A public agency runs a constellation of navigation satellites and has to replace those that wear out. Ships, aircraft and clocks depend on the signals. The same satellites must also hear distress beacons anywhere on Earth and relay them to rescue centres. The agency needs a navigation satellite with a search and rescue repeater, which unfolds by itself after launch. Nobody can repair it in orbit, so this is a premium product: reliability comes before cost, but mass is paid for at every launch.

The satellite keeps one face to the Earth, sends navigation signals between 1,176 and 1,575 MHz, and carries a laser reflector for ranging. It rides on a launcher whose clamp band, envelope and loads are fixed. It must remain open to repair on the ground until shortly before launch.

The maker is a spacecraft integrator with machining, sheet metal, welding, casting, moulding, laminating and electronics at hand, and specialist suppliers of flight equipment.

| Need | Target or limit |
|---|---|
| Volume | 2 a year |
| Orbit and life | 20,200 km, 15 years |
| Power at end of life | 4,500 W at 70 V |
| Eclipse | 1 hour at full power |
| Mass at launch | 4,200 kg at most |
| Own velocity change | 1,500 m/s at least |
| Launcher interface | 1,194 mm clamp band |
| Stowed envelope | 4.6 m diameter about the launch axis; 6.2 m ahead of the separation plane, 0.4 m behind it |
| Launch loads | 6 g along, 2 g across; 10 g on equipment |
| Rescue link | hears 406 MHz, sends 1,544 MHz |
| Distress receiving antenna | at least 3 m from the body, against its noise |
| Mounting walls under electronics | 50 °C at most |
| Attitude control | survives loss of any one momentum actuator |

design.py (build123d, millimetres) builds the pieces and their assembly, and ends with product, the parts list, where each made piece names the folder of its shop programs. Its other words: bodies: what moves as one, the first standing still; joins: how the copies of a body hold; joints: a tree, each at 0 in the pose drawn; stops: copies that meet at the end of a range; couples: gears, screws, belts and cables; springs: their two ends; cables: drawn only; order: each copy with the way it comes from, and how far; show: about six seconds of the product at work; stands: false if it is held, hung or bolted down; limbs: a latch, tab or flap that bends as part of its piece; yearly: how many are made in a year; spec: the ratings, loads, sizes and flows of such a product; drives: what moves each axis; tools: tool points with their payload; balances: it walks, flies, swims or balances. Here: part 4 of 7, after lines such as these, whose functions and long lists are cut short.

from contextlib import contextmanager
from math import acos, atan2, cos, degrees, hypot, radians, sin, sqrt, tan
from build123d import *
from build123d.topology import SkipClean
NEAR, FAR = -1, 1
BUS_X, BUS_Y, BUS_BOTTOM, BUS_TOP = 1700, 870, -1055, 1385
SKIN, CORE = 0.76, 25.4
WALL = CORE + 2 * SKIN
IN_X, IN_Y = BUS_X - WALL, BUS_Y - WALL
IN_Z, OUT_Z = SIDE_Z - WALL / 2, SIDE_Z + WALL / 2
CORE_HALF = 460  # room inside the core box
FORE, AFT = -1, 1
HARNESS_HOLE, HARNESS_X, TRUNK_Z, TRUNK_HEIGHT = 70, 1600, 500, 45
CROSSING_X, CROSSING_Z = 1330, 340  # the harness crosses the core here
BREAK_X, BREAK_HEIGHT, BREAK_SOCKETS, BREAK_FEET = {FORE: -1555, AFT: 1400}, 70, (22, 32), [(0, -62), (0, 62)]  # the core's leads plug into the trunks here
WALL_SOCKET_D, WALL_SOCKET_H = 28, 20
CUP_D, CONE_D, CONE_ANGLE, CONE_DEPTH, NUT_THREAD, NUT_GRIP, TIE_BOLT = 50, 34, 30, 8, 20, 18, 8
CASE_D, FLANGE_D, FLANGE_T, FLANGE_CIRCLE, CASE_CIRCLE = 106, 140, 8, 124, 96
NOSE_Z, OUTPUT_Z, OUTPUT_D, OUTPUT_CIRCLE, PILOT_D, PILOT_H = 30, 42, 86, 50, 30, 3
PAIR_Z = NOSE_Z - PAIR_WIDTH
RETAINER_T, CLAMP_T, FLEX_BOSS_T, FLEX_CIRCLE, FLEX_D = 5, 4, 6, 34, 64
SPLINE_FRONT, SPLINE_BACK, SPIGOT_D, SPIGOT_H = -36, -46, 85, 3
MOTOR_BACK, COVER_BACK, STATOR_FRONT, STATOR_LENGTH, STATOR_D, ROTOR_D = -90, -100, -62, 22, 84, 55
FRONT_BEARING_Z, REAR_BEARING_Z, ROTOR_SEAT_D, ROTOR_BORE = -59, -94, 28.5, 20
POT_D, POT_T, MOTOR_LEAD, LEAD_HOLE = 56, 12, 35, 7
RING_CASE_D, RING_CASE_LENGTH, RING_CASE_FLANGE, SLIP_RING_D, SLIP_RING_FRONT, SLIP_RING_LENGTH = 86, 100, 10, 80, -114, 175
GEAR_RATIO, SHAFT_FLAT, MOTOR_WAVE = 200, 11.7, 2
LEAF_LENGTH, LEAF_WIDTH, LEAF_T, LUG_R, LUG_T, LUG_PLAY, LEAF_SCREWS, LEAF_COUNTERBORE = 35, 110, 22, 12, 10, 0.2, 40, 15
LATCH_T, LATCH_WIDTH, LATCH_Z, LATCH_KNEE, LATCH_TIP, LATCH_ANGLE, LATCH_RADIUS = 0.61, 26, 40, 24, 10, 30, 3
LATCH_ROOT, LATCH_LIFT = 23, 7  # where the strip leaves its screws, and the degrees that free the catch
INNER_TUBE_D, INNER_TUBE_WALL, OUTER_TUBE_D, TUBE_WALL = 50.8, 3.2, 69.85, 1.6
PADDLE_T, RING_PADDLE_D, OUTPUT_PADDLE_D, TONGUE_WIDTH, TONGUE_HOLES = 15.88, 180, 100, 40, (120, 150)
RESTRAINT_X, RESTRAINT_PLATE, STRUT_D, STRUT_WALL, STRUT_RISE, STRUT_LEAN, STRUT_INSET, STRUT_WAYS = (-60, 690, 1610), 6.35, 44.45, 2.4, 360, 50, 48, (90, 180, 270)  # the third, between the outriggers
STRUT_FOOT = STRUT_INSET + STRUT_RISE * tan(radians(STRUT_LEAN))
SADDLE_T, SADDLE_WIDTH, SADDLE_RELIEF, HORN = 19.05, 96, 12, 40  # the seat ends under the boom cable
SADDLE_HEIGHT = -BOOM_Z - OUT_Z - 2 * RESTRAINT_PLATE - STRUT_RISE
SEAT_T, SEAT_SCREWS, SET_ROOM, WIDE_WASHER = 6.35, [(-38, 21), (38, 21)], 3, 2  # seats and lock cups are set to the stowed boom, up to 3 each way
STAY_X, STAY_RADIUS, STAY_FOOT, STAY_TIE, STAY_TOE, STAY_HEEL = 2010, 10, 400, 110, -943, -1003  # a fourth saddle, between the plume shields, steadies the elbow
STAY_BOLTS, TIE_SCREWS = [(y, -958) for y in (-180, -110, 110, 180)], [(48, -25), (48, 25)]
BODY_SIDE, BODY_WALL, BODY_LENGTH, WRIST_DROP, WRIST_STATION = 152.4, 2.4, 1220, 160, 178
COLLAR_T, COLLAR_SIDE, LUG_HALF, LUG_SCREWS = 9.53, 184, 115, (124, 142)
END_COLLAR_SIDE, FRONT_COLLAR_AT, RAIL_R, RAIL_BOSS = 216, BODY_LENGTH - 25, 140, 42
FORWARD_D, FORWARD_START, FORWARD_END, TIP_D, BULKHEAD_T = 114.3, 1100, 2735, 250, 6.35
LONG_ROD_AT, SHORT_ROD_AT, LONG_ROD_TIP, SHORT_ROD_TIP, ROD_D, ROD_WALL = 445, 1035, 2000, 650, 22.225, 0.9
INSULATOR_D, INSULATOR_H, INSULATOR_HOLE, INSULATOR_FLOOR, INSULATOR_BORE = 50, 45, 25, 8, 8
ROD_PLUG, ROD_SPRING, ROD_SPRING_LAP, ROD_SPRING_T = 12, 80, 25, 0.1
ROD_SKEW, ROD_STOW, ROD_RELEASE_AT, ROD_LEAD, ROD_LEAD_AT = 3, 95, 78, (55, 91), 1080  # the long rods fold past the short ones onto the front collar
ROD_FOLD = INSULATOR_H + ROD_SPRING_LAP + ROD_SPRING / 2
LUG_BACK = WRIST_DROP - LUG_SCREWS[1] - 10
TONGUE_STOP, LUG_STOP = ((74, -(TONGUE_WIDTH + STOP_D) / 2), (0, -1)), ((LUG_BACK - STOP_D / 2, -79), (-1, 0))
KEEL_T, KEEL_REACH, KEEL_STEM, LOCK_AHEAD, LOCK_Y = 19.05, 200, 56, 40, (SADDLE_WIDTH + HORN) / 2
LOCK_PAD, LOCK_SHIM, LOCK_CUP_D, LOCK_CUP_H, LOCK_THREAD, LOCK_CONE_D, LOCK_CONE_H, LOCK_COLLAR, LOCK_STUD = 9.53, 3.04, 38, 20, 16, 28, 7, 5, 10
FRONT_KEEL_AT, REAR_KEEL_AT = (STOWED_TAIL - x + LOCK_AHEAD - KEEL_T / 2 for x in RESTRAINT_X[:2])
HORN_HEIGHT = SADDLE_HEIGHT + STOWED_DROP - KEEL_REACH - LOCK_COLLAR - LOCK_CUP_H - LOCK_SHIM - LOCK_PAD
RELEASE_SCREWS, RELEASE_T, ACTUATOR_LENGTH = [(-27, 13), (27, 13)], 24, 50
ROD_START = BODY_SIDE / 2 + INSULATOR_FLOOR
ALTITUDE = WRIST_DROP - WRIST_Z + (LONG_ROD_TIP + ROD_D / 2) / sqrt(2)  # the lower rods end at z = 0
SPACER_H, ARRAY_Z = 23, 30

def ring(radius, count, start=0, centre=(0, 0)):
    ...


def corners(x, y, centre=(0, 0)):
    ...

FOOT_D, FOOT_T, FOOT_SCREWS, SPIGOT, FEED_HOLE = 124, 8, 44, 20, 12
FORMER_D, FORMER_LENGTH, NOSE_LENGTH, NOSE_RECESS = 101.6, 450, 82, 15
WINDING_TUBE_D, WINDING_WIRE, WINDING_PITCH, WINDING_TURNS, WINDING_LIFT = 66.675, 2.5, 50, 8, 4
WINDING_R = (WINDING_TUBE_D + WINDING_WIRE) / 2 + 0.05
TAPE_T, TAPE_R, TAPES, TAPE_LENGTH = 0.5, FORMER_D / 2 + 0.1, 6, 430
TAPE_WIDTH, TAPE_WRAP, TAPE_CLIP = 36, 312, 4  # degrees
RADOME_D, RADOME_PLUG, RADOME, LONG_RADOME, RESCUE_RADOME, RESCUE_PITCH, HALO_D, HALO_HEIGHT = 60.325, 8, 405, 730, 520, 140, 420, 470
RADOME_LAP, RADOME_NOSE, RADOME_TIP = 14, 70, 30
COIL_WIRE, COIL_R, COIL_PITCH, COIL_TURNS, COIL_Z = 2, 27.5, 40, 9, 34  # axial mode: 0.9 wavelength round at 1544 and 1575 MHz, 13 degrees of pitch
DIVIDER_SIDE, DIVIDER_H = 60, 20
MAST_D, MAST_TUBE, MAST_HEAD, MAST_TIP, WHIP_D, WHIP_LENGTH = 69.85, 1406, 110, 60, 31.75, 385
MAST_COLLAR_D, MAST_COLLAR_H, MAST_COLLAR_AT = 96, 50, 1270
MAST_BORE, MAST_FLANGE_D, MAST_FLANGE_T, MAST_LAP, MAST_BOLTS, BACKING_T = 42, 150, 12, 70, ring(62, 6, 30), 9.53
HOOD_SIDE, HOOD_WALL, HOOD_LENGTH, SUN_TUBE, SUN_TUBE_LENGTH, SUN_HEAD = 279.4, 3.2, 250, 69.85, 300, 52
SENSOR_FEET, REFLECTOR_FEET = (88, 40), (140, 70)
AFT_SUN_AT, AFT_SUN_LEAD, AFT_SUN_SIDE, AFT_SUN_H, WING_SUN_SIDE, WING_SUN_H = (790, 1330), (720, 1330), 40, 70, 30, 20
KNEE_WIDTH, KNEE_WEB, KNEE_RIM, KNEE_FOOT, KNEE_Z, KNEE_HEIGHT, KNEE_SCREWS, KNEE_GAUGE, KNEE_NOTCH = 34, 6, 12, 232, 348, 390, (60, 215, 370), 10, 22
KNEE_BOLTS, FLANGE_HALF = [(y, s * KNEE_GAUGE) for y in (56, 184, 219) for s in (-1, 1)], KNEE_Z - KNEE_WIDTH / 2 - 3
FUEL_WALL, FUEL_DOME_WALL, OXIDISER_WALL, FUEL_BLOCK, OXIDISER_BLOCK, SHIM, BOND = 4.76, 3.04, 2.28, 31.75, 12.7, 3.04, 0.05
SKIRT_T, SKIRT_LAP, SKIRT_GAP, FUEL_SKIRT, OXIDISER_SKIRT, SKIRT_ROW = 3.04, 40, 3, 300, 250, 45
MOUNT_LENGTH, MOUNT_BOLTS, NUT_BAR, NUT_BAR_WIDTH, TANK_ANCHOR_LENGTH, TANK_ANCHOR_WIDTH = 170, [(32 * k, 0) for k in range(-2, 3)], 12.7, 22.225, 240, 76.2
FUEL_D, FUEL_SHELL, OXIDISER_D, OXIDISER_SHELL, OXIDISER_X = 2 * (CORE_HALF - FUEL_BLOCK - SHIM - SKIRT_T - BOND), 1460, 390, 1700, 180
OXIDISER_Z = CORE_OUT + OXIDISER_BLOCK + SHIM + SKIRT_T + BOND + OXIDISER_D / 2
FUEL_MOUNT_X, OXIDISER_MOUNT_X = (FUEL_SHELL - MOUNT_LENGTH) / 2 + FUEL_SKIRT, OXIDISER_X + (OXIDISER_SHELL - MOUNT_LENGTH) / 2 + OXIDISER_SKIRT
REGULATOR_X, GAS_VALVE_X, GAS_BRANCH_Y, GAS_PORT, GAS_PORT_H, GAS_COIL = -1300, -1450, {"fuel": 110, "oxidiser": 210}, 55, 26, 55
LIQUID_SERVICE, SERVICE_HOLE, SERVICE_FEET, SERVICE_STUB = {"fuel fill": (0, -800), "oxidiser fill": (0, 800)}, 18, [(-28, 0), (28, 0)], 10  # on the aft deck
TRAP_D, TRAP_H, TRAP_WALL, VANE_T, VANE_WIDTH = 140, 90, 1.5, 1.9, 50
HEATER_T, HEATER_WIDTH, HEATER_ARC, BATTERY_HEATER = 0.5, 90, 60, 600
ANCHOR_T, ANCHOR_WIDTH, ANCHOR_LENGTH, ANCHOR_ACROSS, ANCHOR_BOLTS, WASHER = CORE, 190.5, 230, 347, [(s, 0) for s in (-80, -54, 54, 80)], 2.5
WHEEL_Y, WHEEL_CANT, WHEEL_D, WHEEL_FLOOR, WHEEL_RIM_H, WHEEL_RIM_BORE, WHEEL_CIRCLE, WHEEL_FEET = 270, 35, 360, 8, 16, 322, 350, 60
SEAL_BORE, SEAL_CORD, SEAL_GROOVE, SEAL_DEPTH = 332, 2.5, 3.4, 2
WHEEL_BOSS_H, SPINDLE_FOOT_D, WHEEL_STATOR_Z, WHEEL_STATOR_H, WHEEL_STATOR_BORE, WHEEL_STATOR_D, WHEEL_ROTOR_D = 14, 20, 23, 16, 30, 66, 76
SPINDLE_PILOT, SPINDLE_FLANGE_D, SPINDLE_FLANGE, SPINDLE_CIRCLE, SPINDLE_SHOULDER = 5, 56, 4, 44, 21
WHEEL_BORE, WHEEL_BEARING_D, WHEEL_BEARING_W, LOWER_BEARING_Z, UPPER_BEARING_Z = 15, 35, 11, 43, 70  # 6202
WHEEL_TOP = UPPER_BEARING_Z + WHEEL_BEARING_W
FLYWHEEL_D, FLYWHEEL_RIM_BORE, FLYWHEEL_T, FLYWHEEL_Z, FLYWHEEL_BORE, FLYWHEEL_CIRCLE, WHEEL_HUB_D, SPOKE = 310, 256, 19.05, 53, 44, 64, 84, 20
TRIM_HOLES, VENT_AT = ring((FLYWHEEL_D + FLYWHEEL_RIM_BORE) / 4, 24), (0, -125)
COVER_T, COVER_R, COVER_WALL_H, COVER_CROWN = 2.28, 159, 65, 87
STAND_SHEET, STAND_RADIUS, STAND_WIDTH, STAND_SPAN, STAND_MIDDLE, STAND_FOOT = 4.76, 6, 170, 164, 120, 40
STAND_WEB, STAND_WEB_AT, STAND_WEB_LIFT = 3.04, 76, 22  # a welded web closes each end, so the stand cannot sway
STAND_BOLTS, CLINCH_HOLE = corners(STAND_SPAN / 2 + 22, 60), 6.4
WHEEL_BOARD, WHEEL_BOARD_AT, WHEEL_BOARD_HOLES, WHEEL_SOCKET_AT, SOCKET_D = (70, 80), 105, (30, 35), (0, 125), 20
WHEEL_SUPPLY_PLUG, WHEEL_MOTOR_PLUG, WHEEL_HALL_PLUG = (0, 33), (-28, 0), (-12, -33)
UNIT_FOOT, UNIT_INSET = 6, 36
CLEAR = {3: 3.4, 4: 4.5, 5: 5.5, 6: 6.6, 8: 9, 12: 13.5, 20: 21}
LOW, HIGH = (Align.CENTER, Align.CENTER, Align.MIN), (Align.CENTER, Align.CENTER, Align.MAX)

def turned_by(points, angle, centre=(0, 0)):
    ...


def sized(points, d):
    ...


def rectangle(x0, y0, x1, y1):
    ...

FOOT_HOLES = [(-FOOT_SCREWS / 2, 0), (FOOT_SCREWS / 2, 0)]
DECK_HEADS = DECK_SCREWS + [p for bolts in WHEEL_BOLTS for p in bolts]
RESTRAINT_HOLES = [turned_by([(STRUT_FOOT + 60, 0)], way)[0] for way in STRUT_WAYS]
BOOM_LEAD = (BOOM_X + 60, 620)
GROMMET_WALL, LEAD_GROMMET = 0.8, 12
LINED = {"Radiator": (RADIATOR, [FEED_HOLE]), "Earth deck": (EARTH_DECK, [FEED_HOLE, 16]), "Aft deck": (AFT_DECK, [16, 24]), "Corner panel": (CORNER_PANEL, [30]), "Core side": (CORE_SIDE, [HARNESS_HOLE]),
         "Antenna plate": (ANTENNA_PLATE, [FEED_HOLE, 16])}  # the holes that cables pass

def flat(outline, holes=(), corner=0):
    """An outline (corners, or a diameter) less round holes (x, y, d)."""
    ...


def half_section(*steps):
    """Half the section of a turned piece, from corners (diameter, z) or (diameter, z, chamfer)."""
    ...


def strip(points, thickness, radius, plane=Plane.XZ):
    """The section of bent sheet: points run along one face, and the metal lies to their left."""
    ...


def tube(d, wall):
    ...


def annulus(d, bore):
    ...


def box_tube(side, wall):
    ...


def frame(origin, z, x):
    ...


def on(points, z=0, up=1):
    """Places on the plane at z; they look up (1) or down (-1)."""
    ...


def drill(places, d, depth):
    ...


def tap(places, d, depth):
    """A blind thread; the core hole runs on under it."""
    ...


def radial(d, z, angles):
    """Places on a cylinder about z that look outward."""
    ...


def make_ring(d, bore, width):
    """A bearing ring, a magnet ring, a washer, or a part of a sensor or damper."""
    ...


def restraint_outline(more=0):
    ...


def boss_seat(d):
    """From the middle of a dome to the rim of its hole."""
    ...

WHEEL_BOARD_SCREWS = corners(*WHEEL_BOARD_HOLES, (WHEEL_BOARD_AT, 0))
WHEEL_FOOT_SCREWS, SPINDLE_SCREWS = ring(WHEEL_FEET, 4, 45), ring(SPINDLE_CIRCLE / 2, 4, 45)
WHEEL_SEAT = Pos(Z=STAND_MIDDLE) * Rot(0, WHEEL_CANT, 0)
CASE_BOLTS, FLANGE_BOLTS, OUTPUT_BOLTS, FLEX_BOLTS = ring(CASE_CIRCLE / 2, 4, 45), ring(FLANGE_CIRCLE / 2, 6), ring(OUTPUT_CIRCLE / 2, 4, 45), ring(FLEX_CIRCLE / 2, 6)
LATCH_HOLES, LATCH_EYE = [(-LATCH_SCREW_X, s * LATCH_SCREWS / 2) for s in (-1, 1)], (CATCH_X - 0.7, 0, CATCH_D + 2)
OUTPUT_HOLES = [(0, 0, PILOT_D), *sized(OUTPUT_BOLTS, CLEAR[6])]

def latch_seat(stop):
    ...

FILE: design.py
def make_restraint_base():
    with BuildPart() as base:
        extrude(flat(restraint_outline(), sized(RESTRAINT_HOLES, CLEAR[6]) + sized([turned_by([(STRUT_FOOT, 0)], way)[0] for way in STRUT_WAYS], 8), 12), RESTRAINT_PLATE)
    return base.part


def make_restraint_strut():
    length = STRUT_RISE / cos(radians(STRUT_LEAN))
    with BuildPart() as strut:
        extrude(tube(STRUT_D, STRUT_WALL), length, both=True)
        Box(3 * length, 3 * length, STRUT_RISE, rotation=(0, STRUT_LEAN, 0), mode=Mode.INTERSECT)
    return strut.part


def make_restraint_head():
    with BuildPart() as head:
        extrude(flat([(62, -40), (62, 40), (30, 96), (-30, 96), (-90, 30), (-90, -30), (-30, -96), (30, -96)], sized(TIE_SCREWS, 6), 10), RESTRAINT_PLATE)
    return head.part


def make_saddle(horns=(), top=0):
    with BuildPart() as saddle:
        with BuildSketch():
            add(flat(rectangle(-SADDLE_WIDTH / 2, top, SADDLE_WIDTH / 2, SADDLE_HEIGHT - SADDLE_RELIEF), [(0, SADDLE_HEIGHT, INNER_TUBE_D + 2 * SET_ROOM + 2), *sized(SEAT_SCREWS, 6)]))
            for x in horns:
                add(flat(rectangle(x - HORN / 2, 0, x + HORN / 2, HORN_HEIGHT)))
        extrude(amount=SADDLE_T)
        tap(on(RELEASE_SCREWS, 0, -1), 4, 9)
    return saddle.part


def make_restraint_saddle():
    return make_saddle((-LOCK_Y, LOCK_Y))


def make_aft_saddle():
    return make_saddle()


def make_elbow_saddle():
    return make_saddle(top=-RESTRAINT_PLATE)


def make_boom_seat():
    half = SADDLE_WIDTH / 2 + 5
    with BuildPart() as seat:
        extrude(flat(rectangle(-half, 8, half, SADDLE_HEIGHT - SADDLE_RELIEF), [(0, SADDLE_HEIGHT, INNER_TUBE_D + 0.4), *sized(SEAT_SCREWS, 6 + 2 * SET_ROOM)], 3), SEAT_T)
    return seat.part


TIE_Z = -OUT_Z - STRUT_RISE
STAY_PROFILE = [(0, STAY_TOE), (0, STAY_HEEL), (STAY_X + 50 - BUS_X, TIE_Z), (RESTRAINT_X[2] + 33 - BUS_X, TIE_Z)]
STAY_SLANT = Vector(*STAY_PROFILE[2]) - Vector(*STAY_PROFILE[1])
TIE_HOLES = turned_by(TIE_SCREWS, 0, (RESTRAINT_X[2] - BUS_X, 0))


def stay_cutouts(end):
    """What makes an A of the slanted leg; x runs down it from the heel."""
    start, waist = 30, STAY_SLANT.length - 70
    flanks = [flat([(start, s * STAY_FOOT / 2), (waist, s * STAY_TIE / 2), (end, s * STAY_TIE / 2), (end, s * STAY_FOOT), (start, s * STAY_FOOT)]) for s in (-1, 1)]
    return [*flanks, flat([(50, -145), (waist - 40, -25), (waist - 40, 25), (50, 145)], corner=15)]


def make_elbow_stay():
    """An A frame from the aft deck, and a tie from its apex to the third restraint's head."""
    way = STAY_SLANT.normalized()
    slant = Plane((0, 0, STAY_HEEL), (way.X, 0, way.Y), (-way.Y, 0, way.X))
    with BuildPart() as stay:
        extrude(strip(STAY_PROFILE, RESTRAINT_PLATE, STAY_RADIUS), STAY_FOOT / 2, both=True)
        for cutout in stay_cutouts(STAY_SLANT.length + 50):
            extrude(slant * cutout, 2 * RESTRAINT_PLATE, both=True, mode=Mode.SUBTRACT)
        with Locations(*[(0, s * STAY_FOOT / 2, TIE_Z) for s in (-1, 1)]):
            Box(2 * STAY_SLANT.length, STAY_FOOT - STAY_TIE, 60, mode=Mode.SUBTRACT)
        drill([frame((0, y, z), (-1, 0, 0), (0, 1, 0)) for y, z in STAY_BOLTS], CLEAR[6], RESTRAINT_PLATE)
        drill(on(TIE_HOLES, TIE_Z), 6 + 2 * SET_ROOM, RESTRAINT_PLATE)
    return stay.part


def make_lock_pad():
    with BuildPart() as pad:
        extrude(flat(rectangle(-22, -HORN / 2, LOCK_AHEAD + SADDLE_T / 2 + 10, HORN / 2), [(0, 0, LOCK_THREAD + 2 * SET_ROOM)], 4), LOCK_PAD)
    return pad.part


def make_lock_shim():
    """Its gauge is chosen to suit the stowed antenna."""
    return make_ring(LOCK_CUP_D, LOCK_THREAD + 0.5, LOCK_SHIM)


LOCK_NOSE, LOCK_TIP_D = LOCK_PAD + LOCK_SHIM + 10, LOCK_CONE_D - 2 * LOCK_CONE_H * tan(radians(CONE_ANGLE))


def make_lock_cup():
    floor = LOCK_CUP_H - LOCK_CONE_H
    with BuildPart() as cup:
        revolve(half_section((LOCK_THREAD, 0), (LOCK_CUP_D, 0, 0.5), (LOCK_CUP_D, LOCK_CUP_H, 1), (LOCK_CONE_D, LOCK_CUP_H), (LOCK_TIP_D, floor), (LOCK_THREAD, floor)), Axis.Z)
    return cup.part


def make_lock_actuator():
    """Its nose screws into the cup and clamps it where it is set. Heated, it has stretched its bolt and broken it at the notch."""
    with BuildPart() as actuator:
        revolve(half_section((0, -ACTUATOR_LENGTH), (34, -ACTUATOR_LENGTH, 2), (34, 0), (LOCK_THREAD, 0), (LOCK_THREAD, LOCK_NOSE, 1), (8, LOCK_NOSE), (5, LOCK_NOSE + 2), (0, LOCK_NOSE + 2)), Axis.Z)
    return actuator.part


def make_lock_cone():
    """The broken end of the bolt stays in it."""
    top, slope = LOCK_COLLAR + LOCK_CONE_H - 1, 2 * tan(radians(CONE_ANGLE))
    with BuildPart() as stud:
        revolve(half_section((0, -18), (LOCK_STUD, -18, 1), (LOCK_STUD, 0), (LOCK_CONE_D - 0.1, 0), (LOCK_CONE_D - 0.1, LOCK_COLLAR), (LOCK_TIP_D + slope - 0.1, top), (0, top)), Axis.Z)
        with BuildSketch():
            RegularPolygon(15, 6, major_radius=False)
        extrude(amount=LOCK_COLLAR - 1)
    return stud.part


def make_strap_release():
    """Its cord ties the inner boom into a saddle, or the folded rods onto their collar; once cut, it is reeled in."""
    with BuildPart() as release:
        extrude(flat(rectangle(-35, 4, 35, 22), sized(RELEASE_SCREWS, CLEAR[4]), 4), -RELEASE_T)
    return release.part


# ======== UHF antenna: z forward; the body stands on a corner
def make_antenna_body():
    with BuildPart() as body:
        extrude(box_tube(BODY_SIDE, BODY_WALL), BODY_LENGTH)
        drill([Rot(0, 0, 90 * k) * frame((BODY_SIDE / 2, 0, z), (1, 0, 0), (0, 0, 1)) for k in range(4) for z in (LONG_ROD_AT, SHORT_ROD_AT)], INSULATOR_HOLE, BODY_WALL)
        drill([frame((ROD_LEAD[0], BODY_SIDE / 2, ROD_LEAD_AT), (0, 1, 0), (1, 0, 0))], LEAD_HOLE, BODY_WALL)
    return body.part


def make_antenna_collar():
    with BuildPart() as collar:
        with BuildSketch():
            RectangleRounded(COLLAR_SIDE, COLLAR_SIDE, 10, rotation=45)
            with Locations((LUG_SCREWS[0], 0)):
                RectangleRounded(64, 30, 8)
            Rectangle(BODY_SIDE + 0.3, BODY_SIDE + 0.3, rotation=45, mode=Mode.SUBTRACT)
            with Locations(*[(x, 0) for x in LUG_SCREWS]):
                Circle(CLEAR[6] / 2, mode=Mode.SUBTRACT)
        extrude(amount=COLLAR_T)
    return collar.part


def end_collar():
    with BuildSketch() as sketch:
        RectangleRounded(END_COLLAR_SIDE, END_COLLAR_SIDE, 10)
        with PolarLocations(RAIL_R, 4, 45):
            Circle(RAIL_BOSS / 2)
            Circle(ROD_D / 2 + 0.15, mode=Mode.SUBTRACT)
        Rectangle(BODY_SIDE + 0.3, BODY_SIDE + 0.3, mode=Mode.SUBTRACT)
    return sketch.sketch


def make_front_collar():
    with BuildPart() as collar:
        extrude(end_collar(), COLLAR_T)
        drill(on(turned_by(RELEASE_SCREWS, 0, (0, ROD_RELEASE_AT)), COLLAR_T), 4, COLLAR_T)
        drill(on([ROD_LEAD], COLLAR_T), LEAD_HOLE, COLLAR_T)
    return collar.part


def make_tail_collar():
    with BuildPart() as collar:
        extrude(end_collar(), COLLAR_T)
    return collar.part


def make_rail(start):
    with BuildPart() as rail:
        extrude(tube(ROD_D, ROD_WALL), FRONT_COLLAR_AT + COLLAR_T - start)
    return rail.part


def make_long_rail():
    return make_rail(0)


def make_short_rail():
    return make_rail(REAR_KEEL_AT)


KEEL_CONES = [frame((KEEL_REACH, s * LOCK_Y, KEEL_T / 2), (1, 0, 0), (0, 1, 0)) for s in (-1, 1)]


def keel():
    """A stem along +x, and a cross bar for two cones."""
    half = [(0, KEEL_STEM / 2), (KEEL_REACH - 55, KEEL_STEM / 2), (KEEL_REACH - 30, LOCK_Y + 22), (KEEL_REACH, LOCK_Y + 22)]
    return flat(half + [(x, -y) for x, y in half[::-1]], corner=5)


def make_front_keel():
    with BuildPart() as part:
        with BuildSketch():
            add(keel())
            Circle(FORWARD_D / 2 + 20)
            Circle(FORWARD_D / 2 + 0.15, mode=Mode.SUBTRACT)
        extrude(amount=KEEL_T)
        tap(KEEL_CONES, LOCK_STUD, 20)
    return part.part


def make_rear_keel():
    with BuildPart() as part:
        with BuildSketch():
            add(keel())
            RectangleRounded(COLLAR_SIDE, COLLAR_SIDE, 10, rotation=45)
            Rectangle(KEEL_REACH - 20, 2 * KEEL_STEM, align=(Align.MIN, Align.CENTER))
            Rectangle(BODY_SIDE + 0.3, BODY_SIDE + 0.3, rotation=45, mode=Mode.SUBTRACT)
            with Locations((RAIL_R, 0)):
                Circle(ROD_D / 2 + 0.15, mode=Mode.SUBTRACT)
        extrude(amount=KEEL_T)
        tap(KEEL_CONES, LOCK_STUD, 20)
    return part.part


def make_antenna_lug():
    """+x toward the antenna's axis."""
    low, high = WRIST_DROP - BODY_SIDE / sqrt(2) - 2, LUG_BACK
    with BuildPart() as lug:
        with BuildSketch() as outline:
            Circle(OUTPUT_PADDLE_D / 2 - 2)
            add(flat(rectangle(high, -LUG_HALF, low, LUG_HALF)))
            fillet([v for v in outline.vertices() if abs(v.X - high) < 0.01 and abs(v.Y) < LUG_HALF - 1], 12)
            for x, y, d in OUTPUT_HOLES:
                with Locations((x, y)):
                    Circle(d / 2, mode=Mode.SUBTRACT)
        extrude(amount=PADDLE_T)
        tap([frame((WRIST_DROP - x, s * LUG_HALF, PADDLE_T / 2), (0, s, 0), (1, 0, 0)) for x in LUG_SCREWS for s in (-1, 1)], 6, 13)
        tap([latch_seat(LUG_STOP) * place for place in on(LATCH_HOLES)], 4, 9)
    return lug.part


def bulkhead_outline(hole):
    half = BODY_SIDE / 2 - BODY_WALL - 0.15
    return flat(rectangle(-half, -half, half, half), [(0, 0, hole)], 1)


def make_antenna_bulkhead():
    with BuildPart() as bulkhead:
        extrude(bulkhead_outline(FORWARD_D + 0.3), BULKHEAD_T)
    return bulkhead.part


def make_antenna_tail_cap():
    with BuildPart() as cap:
        extrude(bulkhead_outline(16), BULKHEAD_T)
    return cap.part


def make_forward_tube():
    with BuildPart() as part:
        extrude(tube(FORWARD_D, TUBE_WALL), FORWARD_END - FORWARD_START)
    return part.part


def make_tip_disc():
    spigot = FORWARD_D - 2 * TUBE_WALL - 0.15
    with BuildPart() as disc:
        revolve(half_section((spigot - 8, -SPIGOT), (spigot, -SPIGOT, 1), (spigot, 0), (TIP_D, 0), (TIP_D, 4), (130, 8), (0, 8), (0, 0), (spigot - 8, 0)), Axis.Z)
    return disc.part


def make_rod_insulator():
    with BuildPart() as insulator:
        revolve(half_section((INSULATOR_BORE, -10), (INSULATOR_HOLE - 0.1, -10, 1), (INSULATOR_HOLE - 0.1, 0), (INSULATOR_D, 0), (INSULATOR_D, 12), (34, INSULATOR_H), (ROD_D + 0.15, INSULATOR_H, 0.5),
                             (ROD_D + 0.15, INSULATOR_FLOOR), (INSULATOR_BORE, INSULATOR_FLOOR)), Axis.Z)
    return insulator.part


def make_long_rod():
    with BuildPart() as rod:
        extrude(tube(ROD_D, ROD_WALL), LONG_ROD_TIP - BODY_SIDE / 2 - ROD_FOLD - ROD_SPRING / 2)
    return rod.part


def make_rod_stub():
    with BuildPart() as stub:
        extrude(tube(ROD_D, ROD_WALL), ROD_FOLD - ROD_SPRING / 2 - INSULATOR_FLOOR)
    return stub.part


def make_rod_spring():
    """A thin tube, slotted into two tape springs: it folds about y and snaps straight."""
    with BuildPart() as spring:
        extrude(tube(ROD_D + 0.05 + 2 * ROD_SPRING_T, ROD_SPRING_T), ROD_SPRING / 2 + ROD_SPRING_LAP, both=True)
        with BuildSketch(Plane.XZ):
            SlotOverall(ROD_SPRING, 13, rotation=90)
        extrude(amount=ROD_D, both=True, mode=Mode.SUBTRACT)
    return spring.part


def make_short_rod():
    with BuildPart() as rod:
        extrude(tube(ROD_D, ROD_WALL), SHORT_ROD_TIP - ROD_START)
    return rod.part


def make_rod_plug():
    d = ROD_D - 2 * ROD_WALL - 0.15
    with BuildPart() as plug:
        revolve(half_section((0, 0), (d, 0, 1), (d, ROD_PLUG), (0, ROD_PLUG)), Axis.Z)
    return plug.part


def make_feed_hybrid():
    with BuildPart() as hybrid:
        Box(30, 90, 140, align=(Align.MAX, Align.CENTER, Align.CENTER))
    return hybrid.part


# ======== Earth deck
FORMER_SPIGOT = FORMER_D - 2 * TUBE_WALL - 0.15
MAST_SPIGOT = MAST_D - 2 * TUBE_WALL - 0.15
RADOME_SPIGOT = RADOME_D - 2 * TUBE_WALL - 0.15


def make_plate_spacer():
    with BuildPart() as spacer:
        revolve(half_section((CLEAR[6], 0), (30, 0, 0.5), (30, SPACER_H, 0.5), (CLEAR[6], SPACER_H)), Axis.Z)
    return spacer.part


def make_helix_foot():
    top, hub = FOOT_T + SPIGOT, WINDING_TUBE_D - 2 * TUBE_WALL - 0.15
    with BuildPart() as foot:
        revolve(half_section((FEED_HOLE, 0), (FOOT_D, 0, 0.5), (FOOT_D, FOOT_T, 0.5), (FORMER_SPIGOT, FOOT_T), (FORMER_SPIGOT, top, 1), (hub, top), (hub, top + 8, 1), (FEED_HOLE, top + 8)), Axis.Z)
        tap(on(FOOT_HOLES, 0, -1), 5, 15)
        drill(on([(0, WINDING_R)], top), CLEAR[4], top)
    return foot.part


def make_winding_tube():
    with BuildPart() as part:
        extrude(tube(WINDING_TUBE_D, TUBE_WALL), FORMER_LENGTH + NOSE_RECESS - SPIGOT)
    return part.part


def make_navigation_helix():
    return make_wire_helix(WINDING_WIRE, WINDING_R, WINDING_PITCH, WINDING_TURNS)


def make_mast_foot():
    """Six bolts clamp foot, antenna plate, pedestal and deck against two backing plates."""
    top, bore = MAST_FLANGE_T + MAST_LAP, MAST_SPIGOT - 10
    with BuildPart() as foot:
        revolve(half_section((bore, 0), (MAST_FLANGE_D, 0, 0.5), (MAST_FLANGE_D, MAST_FLANGE_T, 0.5), (MAST_SPIGOT, MAST_FLANGE_T), (MAST_SPIGOT, top, 1), (bore, top)), Axis.Z)
        drill(on(MAST_BOLTS, MAST_FLANGE_T), CLEAR[6], MAST_FLANGE_T)
    return foot.part


def make_mast_pedestal():
    with BuildPart() as pedestal:
        revolve(half_section((96, 0), (MAST_FLANGE_D, 0, 0.5), (MAST_FLANGE_D, SPACER_H, 0.5), (96, SPACER_H)), Axis.Z)
        drill(on(MAST_BOLTS, SPACER_H), CLEAR[6], SPACER_H)
    return pedestal.part


def make_mast_backing():
    with BuildPart() as backing:
        extrude(flat(rectangle(-MAST_FLANGE_D / 2, WALL / 2 + 4, MAST_FLANGE_D / 2, MAST_FLANGE_D / 2 + 5), sized(MAST_BOLTS[:3], 6), 8), BACKING_T)
    return backing.part


def make_helix_former():
    """A straight tube; the taper is in its nose"""
    with BuildPart() as former:
        extrude(tube(FORMER_D, TUBE_WALL), FORMER_LENGTH)
    return former.part


def make_helix_nose():
    with BuildPart() as nose:
        revolve(half_section((FORMER_SPIGOT - 10, -15), (FORMER_SPIGOT, -15, 1), (FORMER_SPIGOT, 0), (FORMER_D + 1.4, 0), (FORMER_D + 1.4, 4), (44, NOSE_LENGTH), (0, NOSE_LENGTH), (0, NOSE_RECESS), (FORMER_SPIGOT - 10, NOSE_RECESS)), Axis.Z)
    return nose.part


def make_helix_tape():
    """One slanted strip, rolled; its sharp corners are clipped."""
    outer, sectors, arc = TAPE_R + TAPE_T, 20, TAPE_WIDTH + TAPE_WRAP - 2 * TAPE_CLIP
    wedge = [(TAPE_R - 3, 0), (outer + 6, 0)] + turned_by([(outer + 6, 0), (TAPE_R - 3, 0)], TAPE_WIDTH)
    band = Solid.extrude_linear_with_rotation(flat(wedge).face(), (0, 0, 0), (0, 0, TAPE_LENGTH), TAPE_WRAP)
    with BuildPart() as sector:
        revolve(half_section(*rectangle(2 * TAPE_R, 0, 2 * outer, TAPE_LENGTH)), Axis.Z, arc / sectors)
    with SkipClean(), BuildPart() as tape:
        with PolarLocations(0, sectors, TAPE_CLIP, arc):
            add(sector.part, clean=False)
        add(band, clean=False, mode=Mode.INTERSECT)
    return tape.part


def make_radome_tube(length):
    with BuildPart() as radome:
        extrude(tube(RADOME_D, TUBE_WALL), length)
    return radome.part


def make_radome():
    return make_radome_tube(RADOME)


def make_long_radome():
    return make_radome_tube(LONG_RADOME)


def make_rescue_radome():
    return make_radome_tube(RESCUE_RADOME)


def make_radome_plug():
    """The coaxial cable comes up its middle: the screen ends on the plug, the core on the helix."""
    top = RADOME_PLUG + RADOME_LAP
    with BuildPart() as plug:
        revolve(half_section((FEED_HOLE, 0), (RADOME_D - 0.3, 0, 0.5), (RADOME_D - 0.3, RADOME_PLUG), (RADOME_SPIGOT, RADOME_PLUG), (RADOME_SPIGOT, top, 1), (FEED_HOLE, top)), Axis.Z)
        tap(on(FOOT_HOLES, 0, -1), 5, 15)
    return plug.part


def make_wire_helix(wire, radius, pitch, turns):
    with BuildPart() as coil:
        path = Edge.make_helix(pitch, pitch, radius)
        with BuildSketch(Plane(path @ 0, z_dir=path % 0)):
            Circle(wire / 2)
        turn = sweep(path=path, is_frenet=True, mode=Mode.PRIVATE)
        with Locations(*[(0, 0, k * pitch) for k in range(turns)]):
            add(turn)
    return coil.part


def make_radome_helix():
    """Right-handed, bonded to the inside of its tube and clear of the plug."""
    return make_wire_helix(COIL_WIRE, COIL_R, COIL_PITCH, COIL_TURNS)


def make_quadrifilar(d, length):
    """Four arms printed on a film sleeve, over their feed hybrid; the arms are not drawn"""
    with BuildPart() as element:
        Cylinder(d / 2, length, align=LOW)
        drill(on([(0, 0)], length), d - 1, length - 8)
    return element.part


def make_radome_nose():
    with BuildPart() as nose:
        revolve(half_section((0, -RADOME_LAP), (RADOME_SPIGOT, -RADOME_LAP, 1), (RADOME_SPIGOT, 0), (RADOME_D - 0.3, 0), (RADOME_D - 0.3, 10), (RADOME_TIP, RADOME_NOSE), (0, RADOME_NOSE)), Axis.Z)
    return nose.part


def make_rescue_divider():
    with BuildPart() as divider:
        Box(DIVIDER_SIDE, DIVIDER_SIDE, DIVIDER_H - 6, align=LOW)
        with Locations((0, 0), *corners(DIVIDER_SIDE / 3, DIVIDER_SIDE / 3)):
            Cylinder(4, DIVIDER_H, align=LOW)
    return divider.part


def make_rescue_halo():
    with BuildPart() as halo:
        with BuildSketch():
            add(annulus(HALO_D, HALO_D - 40))
            with PolarLocations(0, 2, 45, 180):
                Rectangle(HALO_D - 20, 16)
            with Locations(*corners(RESCUE_PITCH / 2, RESCUE_PITCH / 2)):
                Circle(RADOME_D / 2 + 12)
                Circle(RADOME_D / 2 + 0.15, mode=Mode.SUBTRACT)
        extrude(amount=9.53)
    return halo.part


def make_mast_tube():
    with BuildPart() as mast:
        extrude(tube(MAST_D, TUBE_WALL), MAST_TUBE)
        drill([frame((MAST_D / 2, 0, MAST_COLLAR_AT), (1, 0, 0), (0, 0, 1))], LEAD_HOLE, 3 * TUBE_WALL)
    return mast.part


def make_mast_head():
    """Hollow, to keep the mast's first mode over 15 Hz."""
    bore, lap = MAST_SPIGOT - 5, 15
    with BuildPart() as head:
        revolve(half_section((bore, -lap), (MAST_SPIGOT, -lap, 1), (MAST_SPIGOT, 0), (72, 0), (72, 10), (48, MAST_HEAD), (MAST_BORE, MAST_HEAD), (MAST_BORE, MAST_HEAD - 15), (bore, 15)), Axis.Z)
    return head.part


def make_mast_collar():
    half, bore = MAST_COLLAR_H / 2, MAST_D + 0.2
    with BuildPart() as collar:
        revolve(half_section((bore, -half, 0.5), (MAST_COLLAR_D, -half, 3), (MAST_COLLAR_D, half, 3), (bore, half, 0.5)), Axis.Z)
        drill([frame((MAST_COLLAR_D / 2, 0, 0), (1, 0, 0), (0, 0, 1))], LEAD_HOLE, MAST_COLLAR_D / 2)
    return collar.part


def make_command_antenna():
    with BuildPart() as antenna:
        revolve(half_section((0, 0), (48, 0), (80, 20), (80, 40), (30, MAST_TIP), (0, MAST_TIP)), Axis.Z)
    return antenna.part


def make_mast_elbow():
    """The capped right-angle connector of the antenna's test coupler, on the mast's collar."""
    with BuildPart() as elbow:
        with Locations((40, 0, 0)):
            Cylinder(20, 70, rotation=(0, 90, 0), align=LOW)
        fillet(elbow.edges().sort_by(Axis.X)[-1], 12)
        Cylinder(MAST_COLLAR_D / 2 + BOND, 60, mode=Mode.SUBTRACT)
    return elbow.part


def make_whip():
    with BuildPart() as whip:
        extrude(tube(WHIP_D, TUBE_WALL), WHIP_LENGTH + WALL)
    return whip.part


def make_whip_cap():
    spigot = WHIP_D - 2 * TUBE_WALL - 0.15
    with BuildPart() as cap:
        revolve(half_section((0, -15), (spigot, -15, 1), (spigot, 0), (50, 0, 2), (50, 24, 8), (0, 24)), Axis.Z)
    return cap.part


def make_earth_sensor():
    with BuildPart() as sensor:
        extrude(flat(rectangle(-100, -70, 100, 70), sized(corners(*SENSOR_FEET), CLEAR[5])), UNIT_FOOT)
        Box(136, 140, 120, align=LOW)
        with Locations((0, -35, 120), (0, 35, 120)):
            Cone(26, 33, 60, align=LOW)
        drill(on([(0, -35), (0, 35)], 180), 44, 45)
    return sensor.part


def make_sensor_hood():
    with BuildPart() as hood:
        extrude(box_tube(HOOD_SIDE, HOOD_WALL), HOOD_LENGTH)
    return hood.part


def make_hood_front():
    with BuildPart() as front:
        with BuildSketch():
            Rectangle(HOOD_SIDE, HOOD_SIDE)
            SlotOverall(190, 110, rotation=90, mode=Mode.SUBTRACT)
        extrude(amount=4.76)
    return front.part


def make_hood_radiator():
    with BuildPart() as radiator:
        extrude(flat(rectangle(-16, -100, 16, 100), corner=3), 3.04)
    return radiator.part


def make_sun_sensor_arm():
    with BuildPart() as arm:
        extrude(box_tube(SUN_TUBE, TUBE_WALL), SUN_TUBE_LENGTH)
    return arm.part


def make_sun_sensor():
    """Three eyes of 60 degrees half field. With the three of the aft sensor, on the opposite corner, they see the whole sky."""
    plug = SUN_TUBE - 2 * TUBE_WALL - 0.2
    with BuildPart() as sensor:
        Box(plug, plug, 40, align=HIGH)
        Box(SUN_TUBE, SUN_TUBE, SUN_HEAD, align=LOW)
        drill(on([(0, 0)], SUN_HEAD) + radial(SUN_TUBE, SUN_HEAD / 2, (90, 180)), 30, 4)
    return sensor.part


def make_aft_sun_sensor():
    with BuildPart() as sensor:
        extrude(flat(rectangle(-38, -AFT_SUN_SIDE / 2, 38, AFT_SUN_SIDE / 2), sized(SERVICE_FEET, CLEAR[5]), 8), UNIT_FOOT)
        Box(AFT_SUN_SIDE, AFT_SUN_SIDE, AFT_SUN_H, align=LOW)
        drill(on([(0, 0)], AFT_SUN_H) + radial(AFT_SUN_SIDE, AFT_SUN_H - AFT_SUN_SIDE / 2, (0, 90)), 24, 3)
    return sensor.part


def make_wing_sun_sensor():
    """It looks where the cells look, and steers both the wing and the yaw."""
    with BuildPart() as sensor:
        Box(WING_SUN_SIDE, WING_SUN_SIDE, WING_SUN_H, align=HIGH)
        drill(on([(0, 0)]), 18, 2)
    return sensor.part


def make_retroreflector():
    with BuildPart() as tray:
        extrude(flat(rectangle(-155, -100, 155, 100), sized(corners(*REFLECTOR_FEET), CLEAR[5])), UNIT_FOOT)
        Box(250, 190, 90, align=LOW)
        with BuildSketch(Plane.XY.offset(90)), GridLocations(30, 30, 8, 6):
            RegularPolygon(13, 6)
        extrude(amount=-8, mode=Mode.SUBTRACT)
    return tray.part


# ======== Where each copy lies, what it moves with, what it is joined to, and the order of assembly
PLACES, BODIES, JOINS, STEPS = {}, {"bus": []}, [], [[]]
JOINTS, STOPS, COUPLES, DRIVES, SPRINGS, LIMBS, CABLES, SCREWS = [], [], [], [], [], [], [], {}
LIFT, HERE = Pos(Z=ALTITUDE), Location()
PX, NX, PY, NY, PZ, NZ = (1, 0, 0), (-1, 0, 0), (0, 1, 0), (0, -1, 0), (0, 0, 1), (0, 0, -1)
SIDES = {NEAR: "near", FAR: "far"}


def at(place, x=0, y=0, z=0):
    return (place * Pos(x, y, z)).position


def point(place, x=0, y=0, z=0):
    return [round(v, 3) for v in at(LIFT * place, x, y, z)]


def heading(place, way):
    return [round(v, 6) for v in at(place, *way) - at(place)]


def add_copy(name, place, body="bus", **joins):
    PLACES.setdefault(name, []).append(LIFT * place)
    copy = f"{name}-{len(PLACES[name])}"
    BODIES.setdefault(body, []).append(copy)
    JOINS.extend([copy, other, kind] for kind, others in joins.items() for other in ([others] if isinstance(others, str) else others))
    return copy


def step(copies, place, way, travel, then=None):
    """then: a second straight move, further out."""
    way = heading(place, way)
    STEPS[-1].append({"put": copies, **({"path": [[travel * v for v in way], list(then)]} if then else {"from": way, "travel": travel})})
    return copies


def put(name, place, way=PZ, travel=40, body="bus", **joins):
    """One copy, which comes from way in its own frame."""
    return step([add_copy(name, place, body, **joins)], place, way, travel)[0]


def put_all(name, places, way=PZ, travel=40, body="bus", **joins):
    return step([add_copy(name, place, body, **joins) for place in places], places[0], way, travel)


def screws(d, length, place, spots, body="bus", button=False, travel=0):
    name = f"{'Button' if button else 'Cap'} screw M{d}x{length}"
    SCREWS[name] = f"{'ISO7380' if button else 'ISO4762'} M{d}x{length}"
    return put_all(name, [place * spot for spot in spots], PZ, travel or length, body)


@contextmanager
def group(name, place, way, travel, then=None):
    """What is put inside is built aside, then comes as one."""
    STEPS.append([])
    yield
    steps = STEPS.pop()
    STEPS[-1].append({"group": name, "steps": steps})
    step(["@" + name], place, way, travel, then)


def cable(d, finish, *stations, body="bus"):
    """A cable round the given corners; a name among them is the body that carries it from there on."""
    corners_, through = [], []
    for station in stations:
        if isinstance(station, str):
            body = station
        else:
            corners_.append((body, Vector(station) + Vector(0, 0, ALTITUDE)))
    for k, ((first, a), (second, b)) in enumerate(zip(corners_, corners_[1:])):
        way, length = (b - a).normalized(), (b - a).length
        ends = (k > 0) + (k < len(corners_) - 2)
        ease = min(3.6 * d, 0.98 * length / max(ends, 1))
        for carrier, spot in ((first, a + way * ease * (k > 0)), (second, b - way * ease * (k < len(corners_) - 2))):
            through.append([carrier, [round(v, 2) for v in spot], [round(v, 4) for v in way]])
    CABLES.append({"d": d, "finish": finish, "through": through})


LEAD, COAX, LINE, TRACED, SLEEVE = "white plastic", "#b8722c plastic", "stainless steel", "#c6c6dc plastic", "black rubber"


def gas_line(*stations):
    cable(6.35, LINE, *stations)


def heated_line(*stations):
    """A 6.35 propellant line, wound with heater tape of 2 W a metre and wrapped in aluminised film."""
    cable(7.5, TRACED, *stations)


def break_socket(side, end, up, number, aside=0):
    """The way into one socket of a break panel."""
    x, z = corners(*BREAK_SOCKETS, (BREAK_X[end], TRUNK_Z))[number]
    return [(x, side * (IN_Y - BREAK_HEIGHT - rise), up * z + aside) for rise in (140, 0)]


def wall_socket(up, face):
    """The way into the socket of the zenith wall (1) or boom wall (-1), from outside (1) or inside (-1)."""
    z = OUT_Z + WALL_SOCKET_H if face > 0 else IN_Z
    return [(*BOOM_LEAD, up * (z + face * rise)) for rise in (70, 0)]


def across_x(x):
    return frame((x, 0, 0), PX, PY)


def across_y(y, z=0):
    """Flat pieces drawn in (x, z); their thickness runs from y toward -y."""
    return frame((0, y, z), NY, PX)


def facing(origin, z, y):
    return frame(origin, z, Vector(y).cross(Vector(z)))


def grommets(name, place, core):
    panel, sizes = LINED.get(name, ({}, []))
    for size in sizes:
        put_all(f"Grommet {size}", [place * Pos(x, y) for x, y, d in panel["holes"] if d == size], glue=core)


def sandwich(name, place, *inlays):
    """Skin, honeycomb, solid inlays (name, seats, way) and skin, hot-bonded; gives the two skins and the honeycomb."""
    first = put(f"{name} skin", place)
    core = put(f"{name} honeycomb", place * Pos(Z=SKIN), glue=first)
    bars = [bar for inlay, seats, way in inlays for bar in put_all(inlay, [place * seat for seat in seats], way, glue=first)]
    second = put(f"{name} skin", place * Pos(Z=SKIN + CORE), glue=[core, *bars])
    grommets(name, place, core)
    return first, second, core


def core_panel(name, place, mounts=(FUEL_MOUNT_X,), *more):
    anchors = [frame((IN_X, s * ANCHOR_ACROSS, WALL / 2), PX, PZ) for s in (-1, 1)]
    return sandwich(name, place, ("Ring anchor", anchors, PX), ("Tank anchor", on([(x, 0) for x in mounts], SKIN), PZ), *more)


def bolts(length, place, spots):
    put_all("Washer M12", [place * spot for spot in spots], PZ, 10)
    screws(12, length, place, [spot * Pos(Z=WASHER) for spot in spots])

def tank_bolts(length, origin, way):
    bolts(length, frame(origin, way, PX), on(MOUNT_BOLTS))


def knee_bolts(knee):
    screws(6, 30, knee, [frame((KNEE_RIM, y, z), PX, PY) for y, z in KNEE_BOLTS])


def deck_valves(end, ports):
    for name, spot in ports.items():
        place = frame((end * BUS_X, *spot), (end, 0, 0), PY)
        put("Relief valve" if name.endswith("relief") else "Service valve", place)
        screws(5, 20, place, on(SERVICE_FEET, UNIT_FOOT))


def bearing(name, place, way, travel, inner, outer):
    return step([add_copy(f"{name} inner ring", place, inner), add_copy(f"{name} outer ring", place, outer)], place, way, travel)


def output_stage(case, shaft, fixed, output):
    """Housing, bearing pair and hollow shaft. case: the flange; shaft: the same place, turned as the output stands. Gives the harness tube."""
    put("Bearing housing", case, body=fixed)
    bearing("Output bearing", case * Pos(Z=PAIR_Z), PZ, 25, output, fixed)
    put("Bearing retainer", case * Pos(Z=NOSE_Z), body=fixed)
    screws(4, 12, case, on(CASE_BOLTS, NOSE_Z + RETAINER_T), fixed)
    spindle = put("Output shaft", shaft, body=output)
    tube_ = put("Harness tube", shaft, NZ, 70, output, glue=spindle)
    put("Bearing clamp", shaft * Pos(Z=PAIR_Z - CLAMP_T), NZ, 150, output)
    return tube_


def potentiometer(case, fixed, output, cover, tube_, back=COVER_BACK):
    place = case * Pos(Z=back - POT_T)
    step([add_copy("Potentiometer case", place, fixed, glue=cover), add_copy("Potentiometer wiper", place, output, glue=tube_)], case, NZ, 35)


def wing_drive(name, case, shaft, output):
    """Stepper, strain wave gear, potentiometer and slip ring; it turns without end."""
    rotor = f"{name} rotor"
    with group(f"{name} drive", case, NZ, 60):
        tube_ = output_stage(case, shaft, "bus", output)
        flex = put("Flexspline", shaft, NZ, 150, output)
        screws(5, 20, shaft, on(FLEX_BOLTS, PAIR_Z - CLAMP_T - FLEX_BOSS_T, -1), output)
        put("Circular spline", case, NZ, 110)
        with group(f"{name} motor", case, NZ, 110):
            housing = put("Motor housing", case)
            bearing("Motor bearing", case * Pos(Z=FRONT_BEARING_Z), NZ, 45, rotor, "bus")
            stator = put("Stepper stator", case * Pos(Z=STATOR_FRONT - STATOR_LENGTH), NZ, 35, glue=housing)
            with group(f"{name} rotor shaft", case, NZ, 60):
                axle = put("Rotor shaft", case, body=rotor)
                magnets = put("Stepper rotor", case * Pos(Z=STATOR_FRONT - STATOR_LENGTH), NZ, 35, rotor, glue=axle)
            wave = put("Wave generator", case * Pos(Z=SPLINE_BACK), PZ, 15, rotor, glue=axle)
            bearing("Motor bearing", case * Pos(Z=REAR_BEARING_Z), NZ, 15, rotor, "bus")
        put("Motor wave washer", case * Pos(Z=REAR_BEARING_Z - MOTOR_WAVE), NZ, 50)
        cover = put("Motor cover", case, NZ, 50)
        put(f"Grommet {LEAD_HOLE}", case * Pos(0, MOTOR_LEAD, COVER_BACK), NZ, 15, glue=cover)
        potentiometer(case, "bus", output, cover, tube_)
        sleeve = put("Slip ring housing", case, NZ, 35)
        put(f"Grommet {LEAD_HOLE}", case * frame((0, (CASE_D - 1) / 2 - LEAD_GROMMET, COVER_BACK - RING_CASE_FLANGE / 2), PY, PX), PZ, 15, glue=sleeve)
        screws(4, 80, case, on(CASE_BOLTS, COVER_BACK - RING_CASE_FLANGE, -1))
        front = case * Pos(Z=SLIP_RING_FRONT)
        step([add_copy("Slip ring stator", front, glue=sleeve), add_copy("Slip ring rotor", front, output, glue=tube_)], case, NZ, 90)
    screws(5, 20, case, on(FLANGE_BOLTS, -FLANGE_T, -1))
    JOINTS.extend({"name": joint, "type": "hinge", "on": "bus", "moves": body, "at": point(case), "axis": list(PY)} for joint, body in ((name, output), (rotor, rotor)))
    COUPLES.append({"follows": rotor, "drive": name, "ratio": -GEAR_RATIO, "between": [wave, flex], "unit": True})
    DRIVES.append({"joint": name, "by": [stator, magnets], "rated": 40, "peak": 56.5, "speed": 1.125, "brake": False})


def sprung_latch(name, seat, body):
    latch = put("Hinge latch", seat, body=body)
    screws(4, 8, seat, on(LATCH_HOLES, LATCH_T), body, button=True)
    LIMBS.append({"name": name, "of": latch, "box": [[-LATCH_ROOT, -LATCH_WIDTH, -1], [LEAF_LENGTH, LATCH_WIDTH, LATCH_TIP]],
                  "at": point(seat, -LATCH_ROOT, 0, LATCH_T / 2), "axis": heading(seat, NY), "range": [0, LATCH_LIFT]})
    return latch


def latches(angle):
    return {limb["name"]: angle for limb in LIMBS}


def rods(angle):
    return {f"long rod {number}": angle for number in range(1, 5)}


def reaction_wheel(number, spot, way, feet):
    name = f"wheel {number}"
    stand = frame((IN_X, *spot), NX, (0, cos(radians(way)), sin(radians(way))))
    seat = stand * WHEEL_SEAT
    board = seat * Pos(WHEEL_BOARD_AT, 0, WHEEL_BOSS_H)
    with group(name, stand, PZ, 100):
        base = put("Wheel base", seat)
        spindle = put("Wheel spindle", seat)
        screws(4, 10, seat, on(SPINDLE_SCREWS, WHEEL_BOSS_H + SPINDLE_FLANGE))
        stator = put("Wheel stator", seat * Pos(Z=WHEEL_STATOR_Z), PZ, 60, glue=spindle)
        put("Wheel socket", seat * Pos(*WHEEL_SOCKET_AT), NZ, glue=base)
        put("Wheel vent", seat * on([VENT_AT], 0, -1)[0], PZ, 10)
        put("Wheel board", board)
        screws(3, 6, seat, on(WHEEL_BOARD_SCREWS, WHEEL_BOSS_H + 1.6))
        with group(f"{name} rotor", seat, PZ, 60):
            hub = put("Wheel hub", seat, body=name)
            bearing("Wheel bearing", seat * Pos(Z=LOWER_BEARING_Z), NZ, 35, "bus", name)
            put("Bearing spacer", seat * Pos(Z=LOWER_BEARING_Z + WHEEL_BEARING_W))
            bearing("Wheel bearing", seat * Pos(Z=UPPER_BEARING_Z), PZ, 15, "bus", name)
            magnets = put("Wheel magnet ring", seat * Pos(Z=WHEEL_STATOR_Z), NZ, 20, name, glue=hub)
            put("Flywheel", seat * Pos(Z=FLYWHEEL_Z), body=name)
            screws(5, 30, seat, on(ring(FLYWHEEL_CIRCLE / 2, 3), FLYWHEEL_Z + FLYWHEEL_T), name)
            put_all("Trim screw", [seat * spot for spot in on(TRIM_HOLES[:2], FLYWHEEL_Z + FLYWHEEL_T)], PZ, 10, name)
        put("Preload washer", seat * Pos(Z=WHEEL_TOP))
        screws(6, 12, seat, on([(0, 0)], WHEEL_TOP + 4))
        put("Wheel seal", seat * Pos(Z=WHEEL_RIM_H - SEAL_DEPTH / 2), PZ, 80)
        put("Wheel cover", seat * Pos(Z=WHEEL_RIM_H + COVER_T + COVER_CROWN) * Rot(180, 0, 0), NZ, 80)
        screws(4, 8, seat, on(ring(WHEEL_CIRCLE / 2, 8, 22.5), WHEEL_RIM_H + COVER_T))
        with group(f"{name} stand", stand, NZ, 100):
            hat = put("Wheel stand", stand)
            for s in (-1, 1):
                put("Wheel stand web", stand * across_y(s * STAND_WEB_AT + STAND_WEB / 2), (0, 0, -s), weld=hat)
            put_all("Clinch nut", [stand * spot for spot in on(STAND_BOLTS, STAND_SHEET)], press=hat)
        screws(5, 12, seat, on(WHEEL_FOOT_SCREWS, -STAND_SHEET, -1))
    screws(5, 35, across_x(BUS_X), on(feet), button=True)
    JOINTS.append({"name": name, "type": "hinge", "on": "bus", "moves": name, "at": point(seat), "axis": heading(seat, PZ)})
    DRIVES.append({"joint": name, "by": [stator, magnets], "rated": 0.2, "peak": 0.3, "speed": 36000, "brake": False})
    side, up, out = spot[0] / WHEEL_Y, spot[1] / OXIDISER_Z, at(seat, 0, 225, -45)
    cable(6, LEAD, at(seat, *WHEEL_SOCKET_AT, -18), at(seat, *WHEEL_SOCKET_AT, -45), out, (CROSSING_X, out.Y, out.Z), (CROSSING_X, side * 360, up * 575), (CROSSING_X, side * 540, up * 575), *break_socket(side, AFT, up, 1))
    cable(4, LEAD, at(seat, *WHEEL_SOCKET_AT, 10), at(seat, *WHEEL_SOCKET_AT, 42), at(board, *WHEEL_SUPPLY_PLUG, 28), at(board, *WHEEL_SUPPLY_PLUG, 12))
    for d, y, plug in ((3, 0, WHEEL_MOTOR_PLUG), (2, -6, WHEEL_HALL_PLUG)):
        cable(d, LEAD, at(seat, 28, y, WHEEL_STATOR_Z), at(seat, 34, y, 18), at(seat, 56, y, 18), at(seat, 62, y, 40), at(board, *plug, 26), at(board, *plug, 12))


def half_frames(kind, place, z, far_wall):
    """Two frames of two halves each, with their cushions. Gives the halves on the near side."""
    halves = {0: [], 180: []}
    for side, frames in halves.items():
        for turn in (0, 180):
            seat = place * Rot(turn, 0, 0) * Pos(Z=z) * Rot(0, 0, side)
            with group(f"{kind.lower()} frame {len(PLACES.get(f'{kind} frame', ())) + 1}", seat, PX, 450):
                frames.append(put(f"{kind} frame", seat))
                put(f"{kind} cushion", seat, NX, glue=frames[-1])
    JOINS.extend([copy, far_wall, "glue"] for copy in halves[0])
    return halves[180]


def tank(name, kind, place, up, outlet, wall, rows):
    """Shell, vanes, trap, domes, bosses and skirt, TIG welded, the seam dressed flush under frames and skirt; blocks and nut bars are bedded on the skirt in epoxy paste.
    The oxidiser only feeds the engine, once the thrusters have settled it, so it needs no vanes. Gives the near frames."""
    fuel = kind == "Fuel"
    d, length, dome_wall, reach, block = (FUEL_D, FUEL_SHELL, FUEL_DOME_WALL, FUEL_SKIRT, FUEL_BLOCK) if fuel else (OXIDISER_D, OXIDISER_SHELL, OXIDISER_WALL, OXIDISER_SKIRT, OXIDISER_BLOCK)
    heater = place * Rot(0, 0, 180) * Pos(Z=length / 2 - HEATER_WIDTH)
    with group(name, HERE, *((NY, 950) if fuel else ((-8, 0, up), 5, (0, -950, 0)))):
        shell = put(f"{kind} shell", place * Rot(0, 0, 20))
        if fuel:
            put_all("Fuel vane", [place * Rot(0, 0, 45 + 90 * k) * frame((0, VANE_T / 2, 0), NY, PX) for k in range(4)], PY, length + d, weld=shell)
        for turn in (0, 180):
            end = place * Rot(turn, 0, 0) * Pos(Z=-length / 2)
            with group(f"{name} end {turn}", end, NZ, d / 2):
                dome = put(f"{kind} dome", end, weld=shell)
                boss = put("Tank boss", end * Pos(Z=-boss_seat(d)) * Rot(180, 0, 0), weld=dome)
                if turn:
                    put("Propellant trap", end * Pos(Z=BOND - sqrt((d / 2 - dome_wall) ** 2 - (TRAP_D / 2) ** 2)), weld=dome)
        skirt = put(f"{kind} skirt", place * Pos(Z=(length + reach - SKIRT_LAP) / 2) * Rot(0, 0, rows[0] - SKIRT_ROW), PZ, d, weld=shell)
        for way in rows:
            seat = lambda radius: place * radial(2 * radius, (length - MOUNT_LENGTH) / 2 + reach, [way])[0]
            put("Nut bar", seat(sqrt((d / 2 + BOND) ** 2 - (NUT_BAR_WIDTH / 2) ** 2) - NUT_BAR), PX, MOUNT_LENGTH, glue=skirt)
            spacer = put(f"{kind} block", seat(d / 2 + BOND + SKIRT_T), glue=skirt)
            put("Mount shim", seat(d / 2 + BOND + SKIRT_T + block), glue=spacer)
        frames = half_frames(kind, place, 540, wall)
        put(f"{kind} heater", heater, PX, glue=shell)
    JOINS.append([boss, outlet, "weld"])
    start, z = at(heater, d / 2 + 6, 0, 15), up * (CROSSING_Z + 24 if fuel else 545)
    cable(3, LEAD, start, start + Vector(150, 0, 0), (CROSSING_X, -420, z), (CROSSING_X, -540, z), *break_socket(NEAR, AFT, up, 2, -5 if fuel else 5))
    return frames


def gas_valve(x, y, dx=0):
    return Vector(x + dx, y, GAS_PORT_H - CORE_HALF)
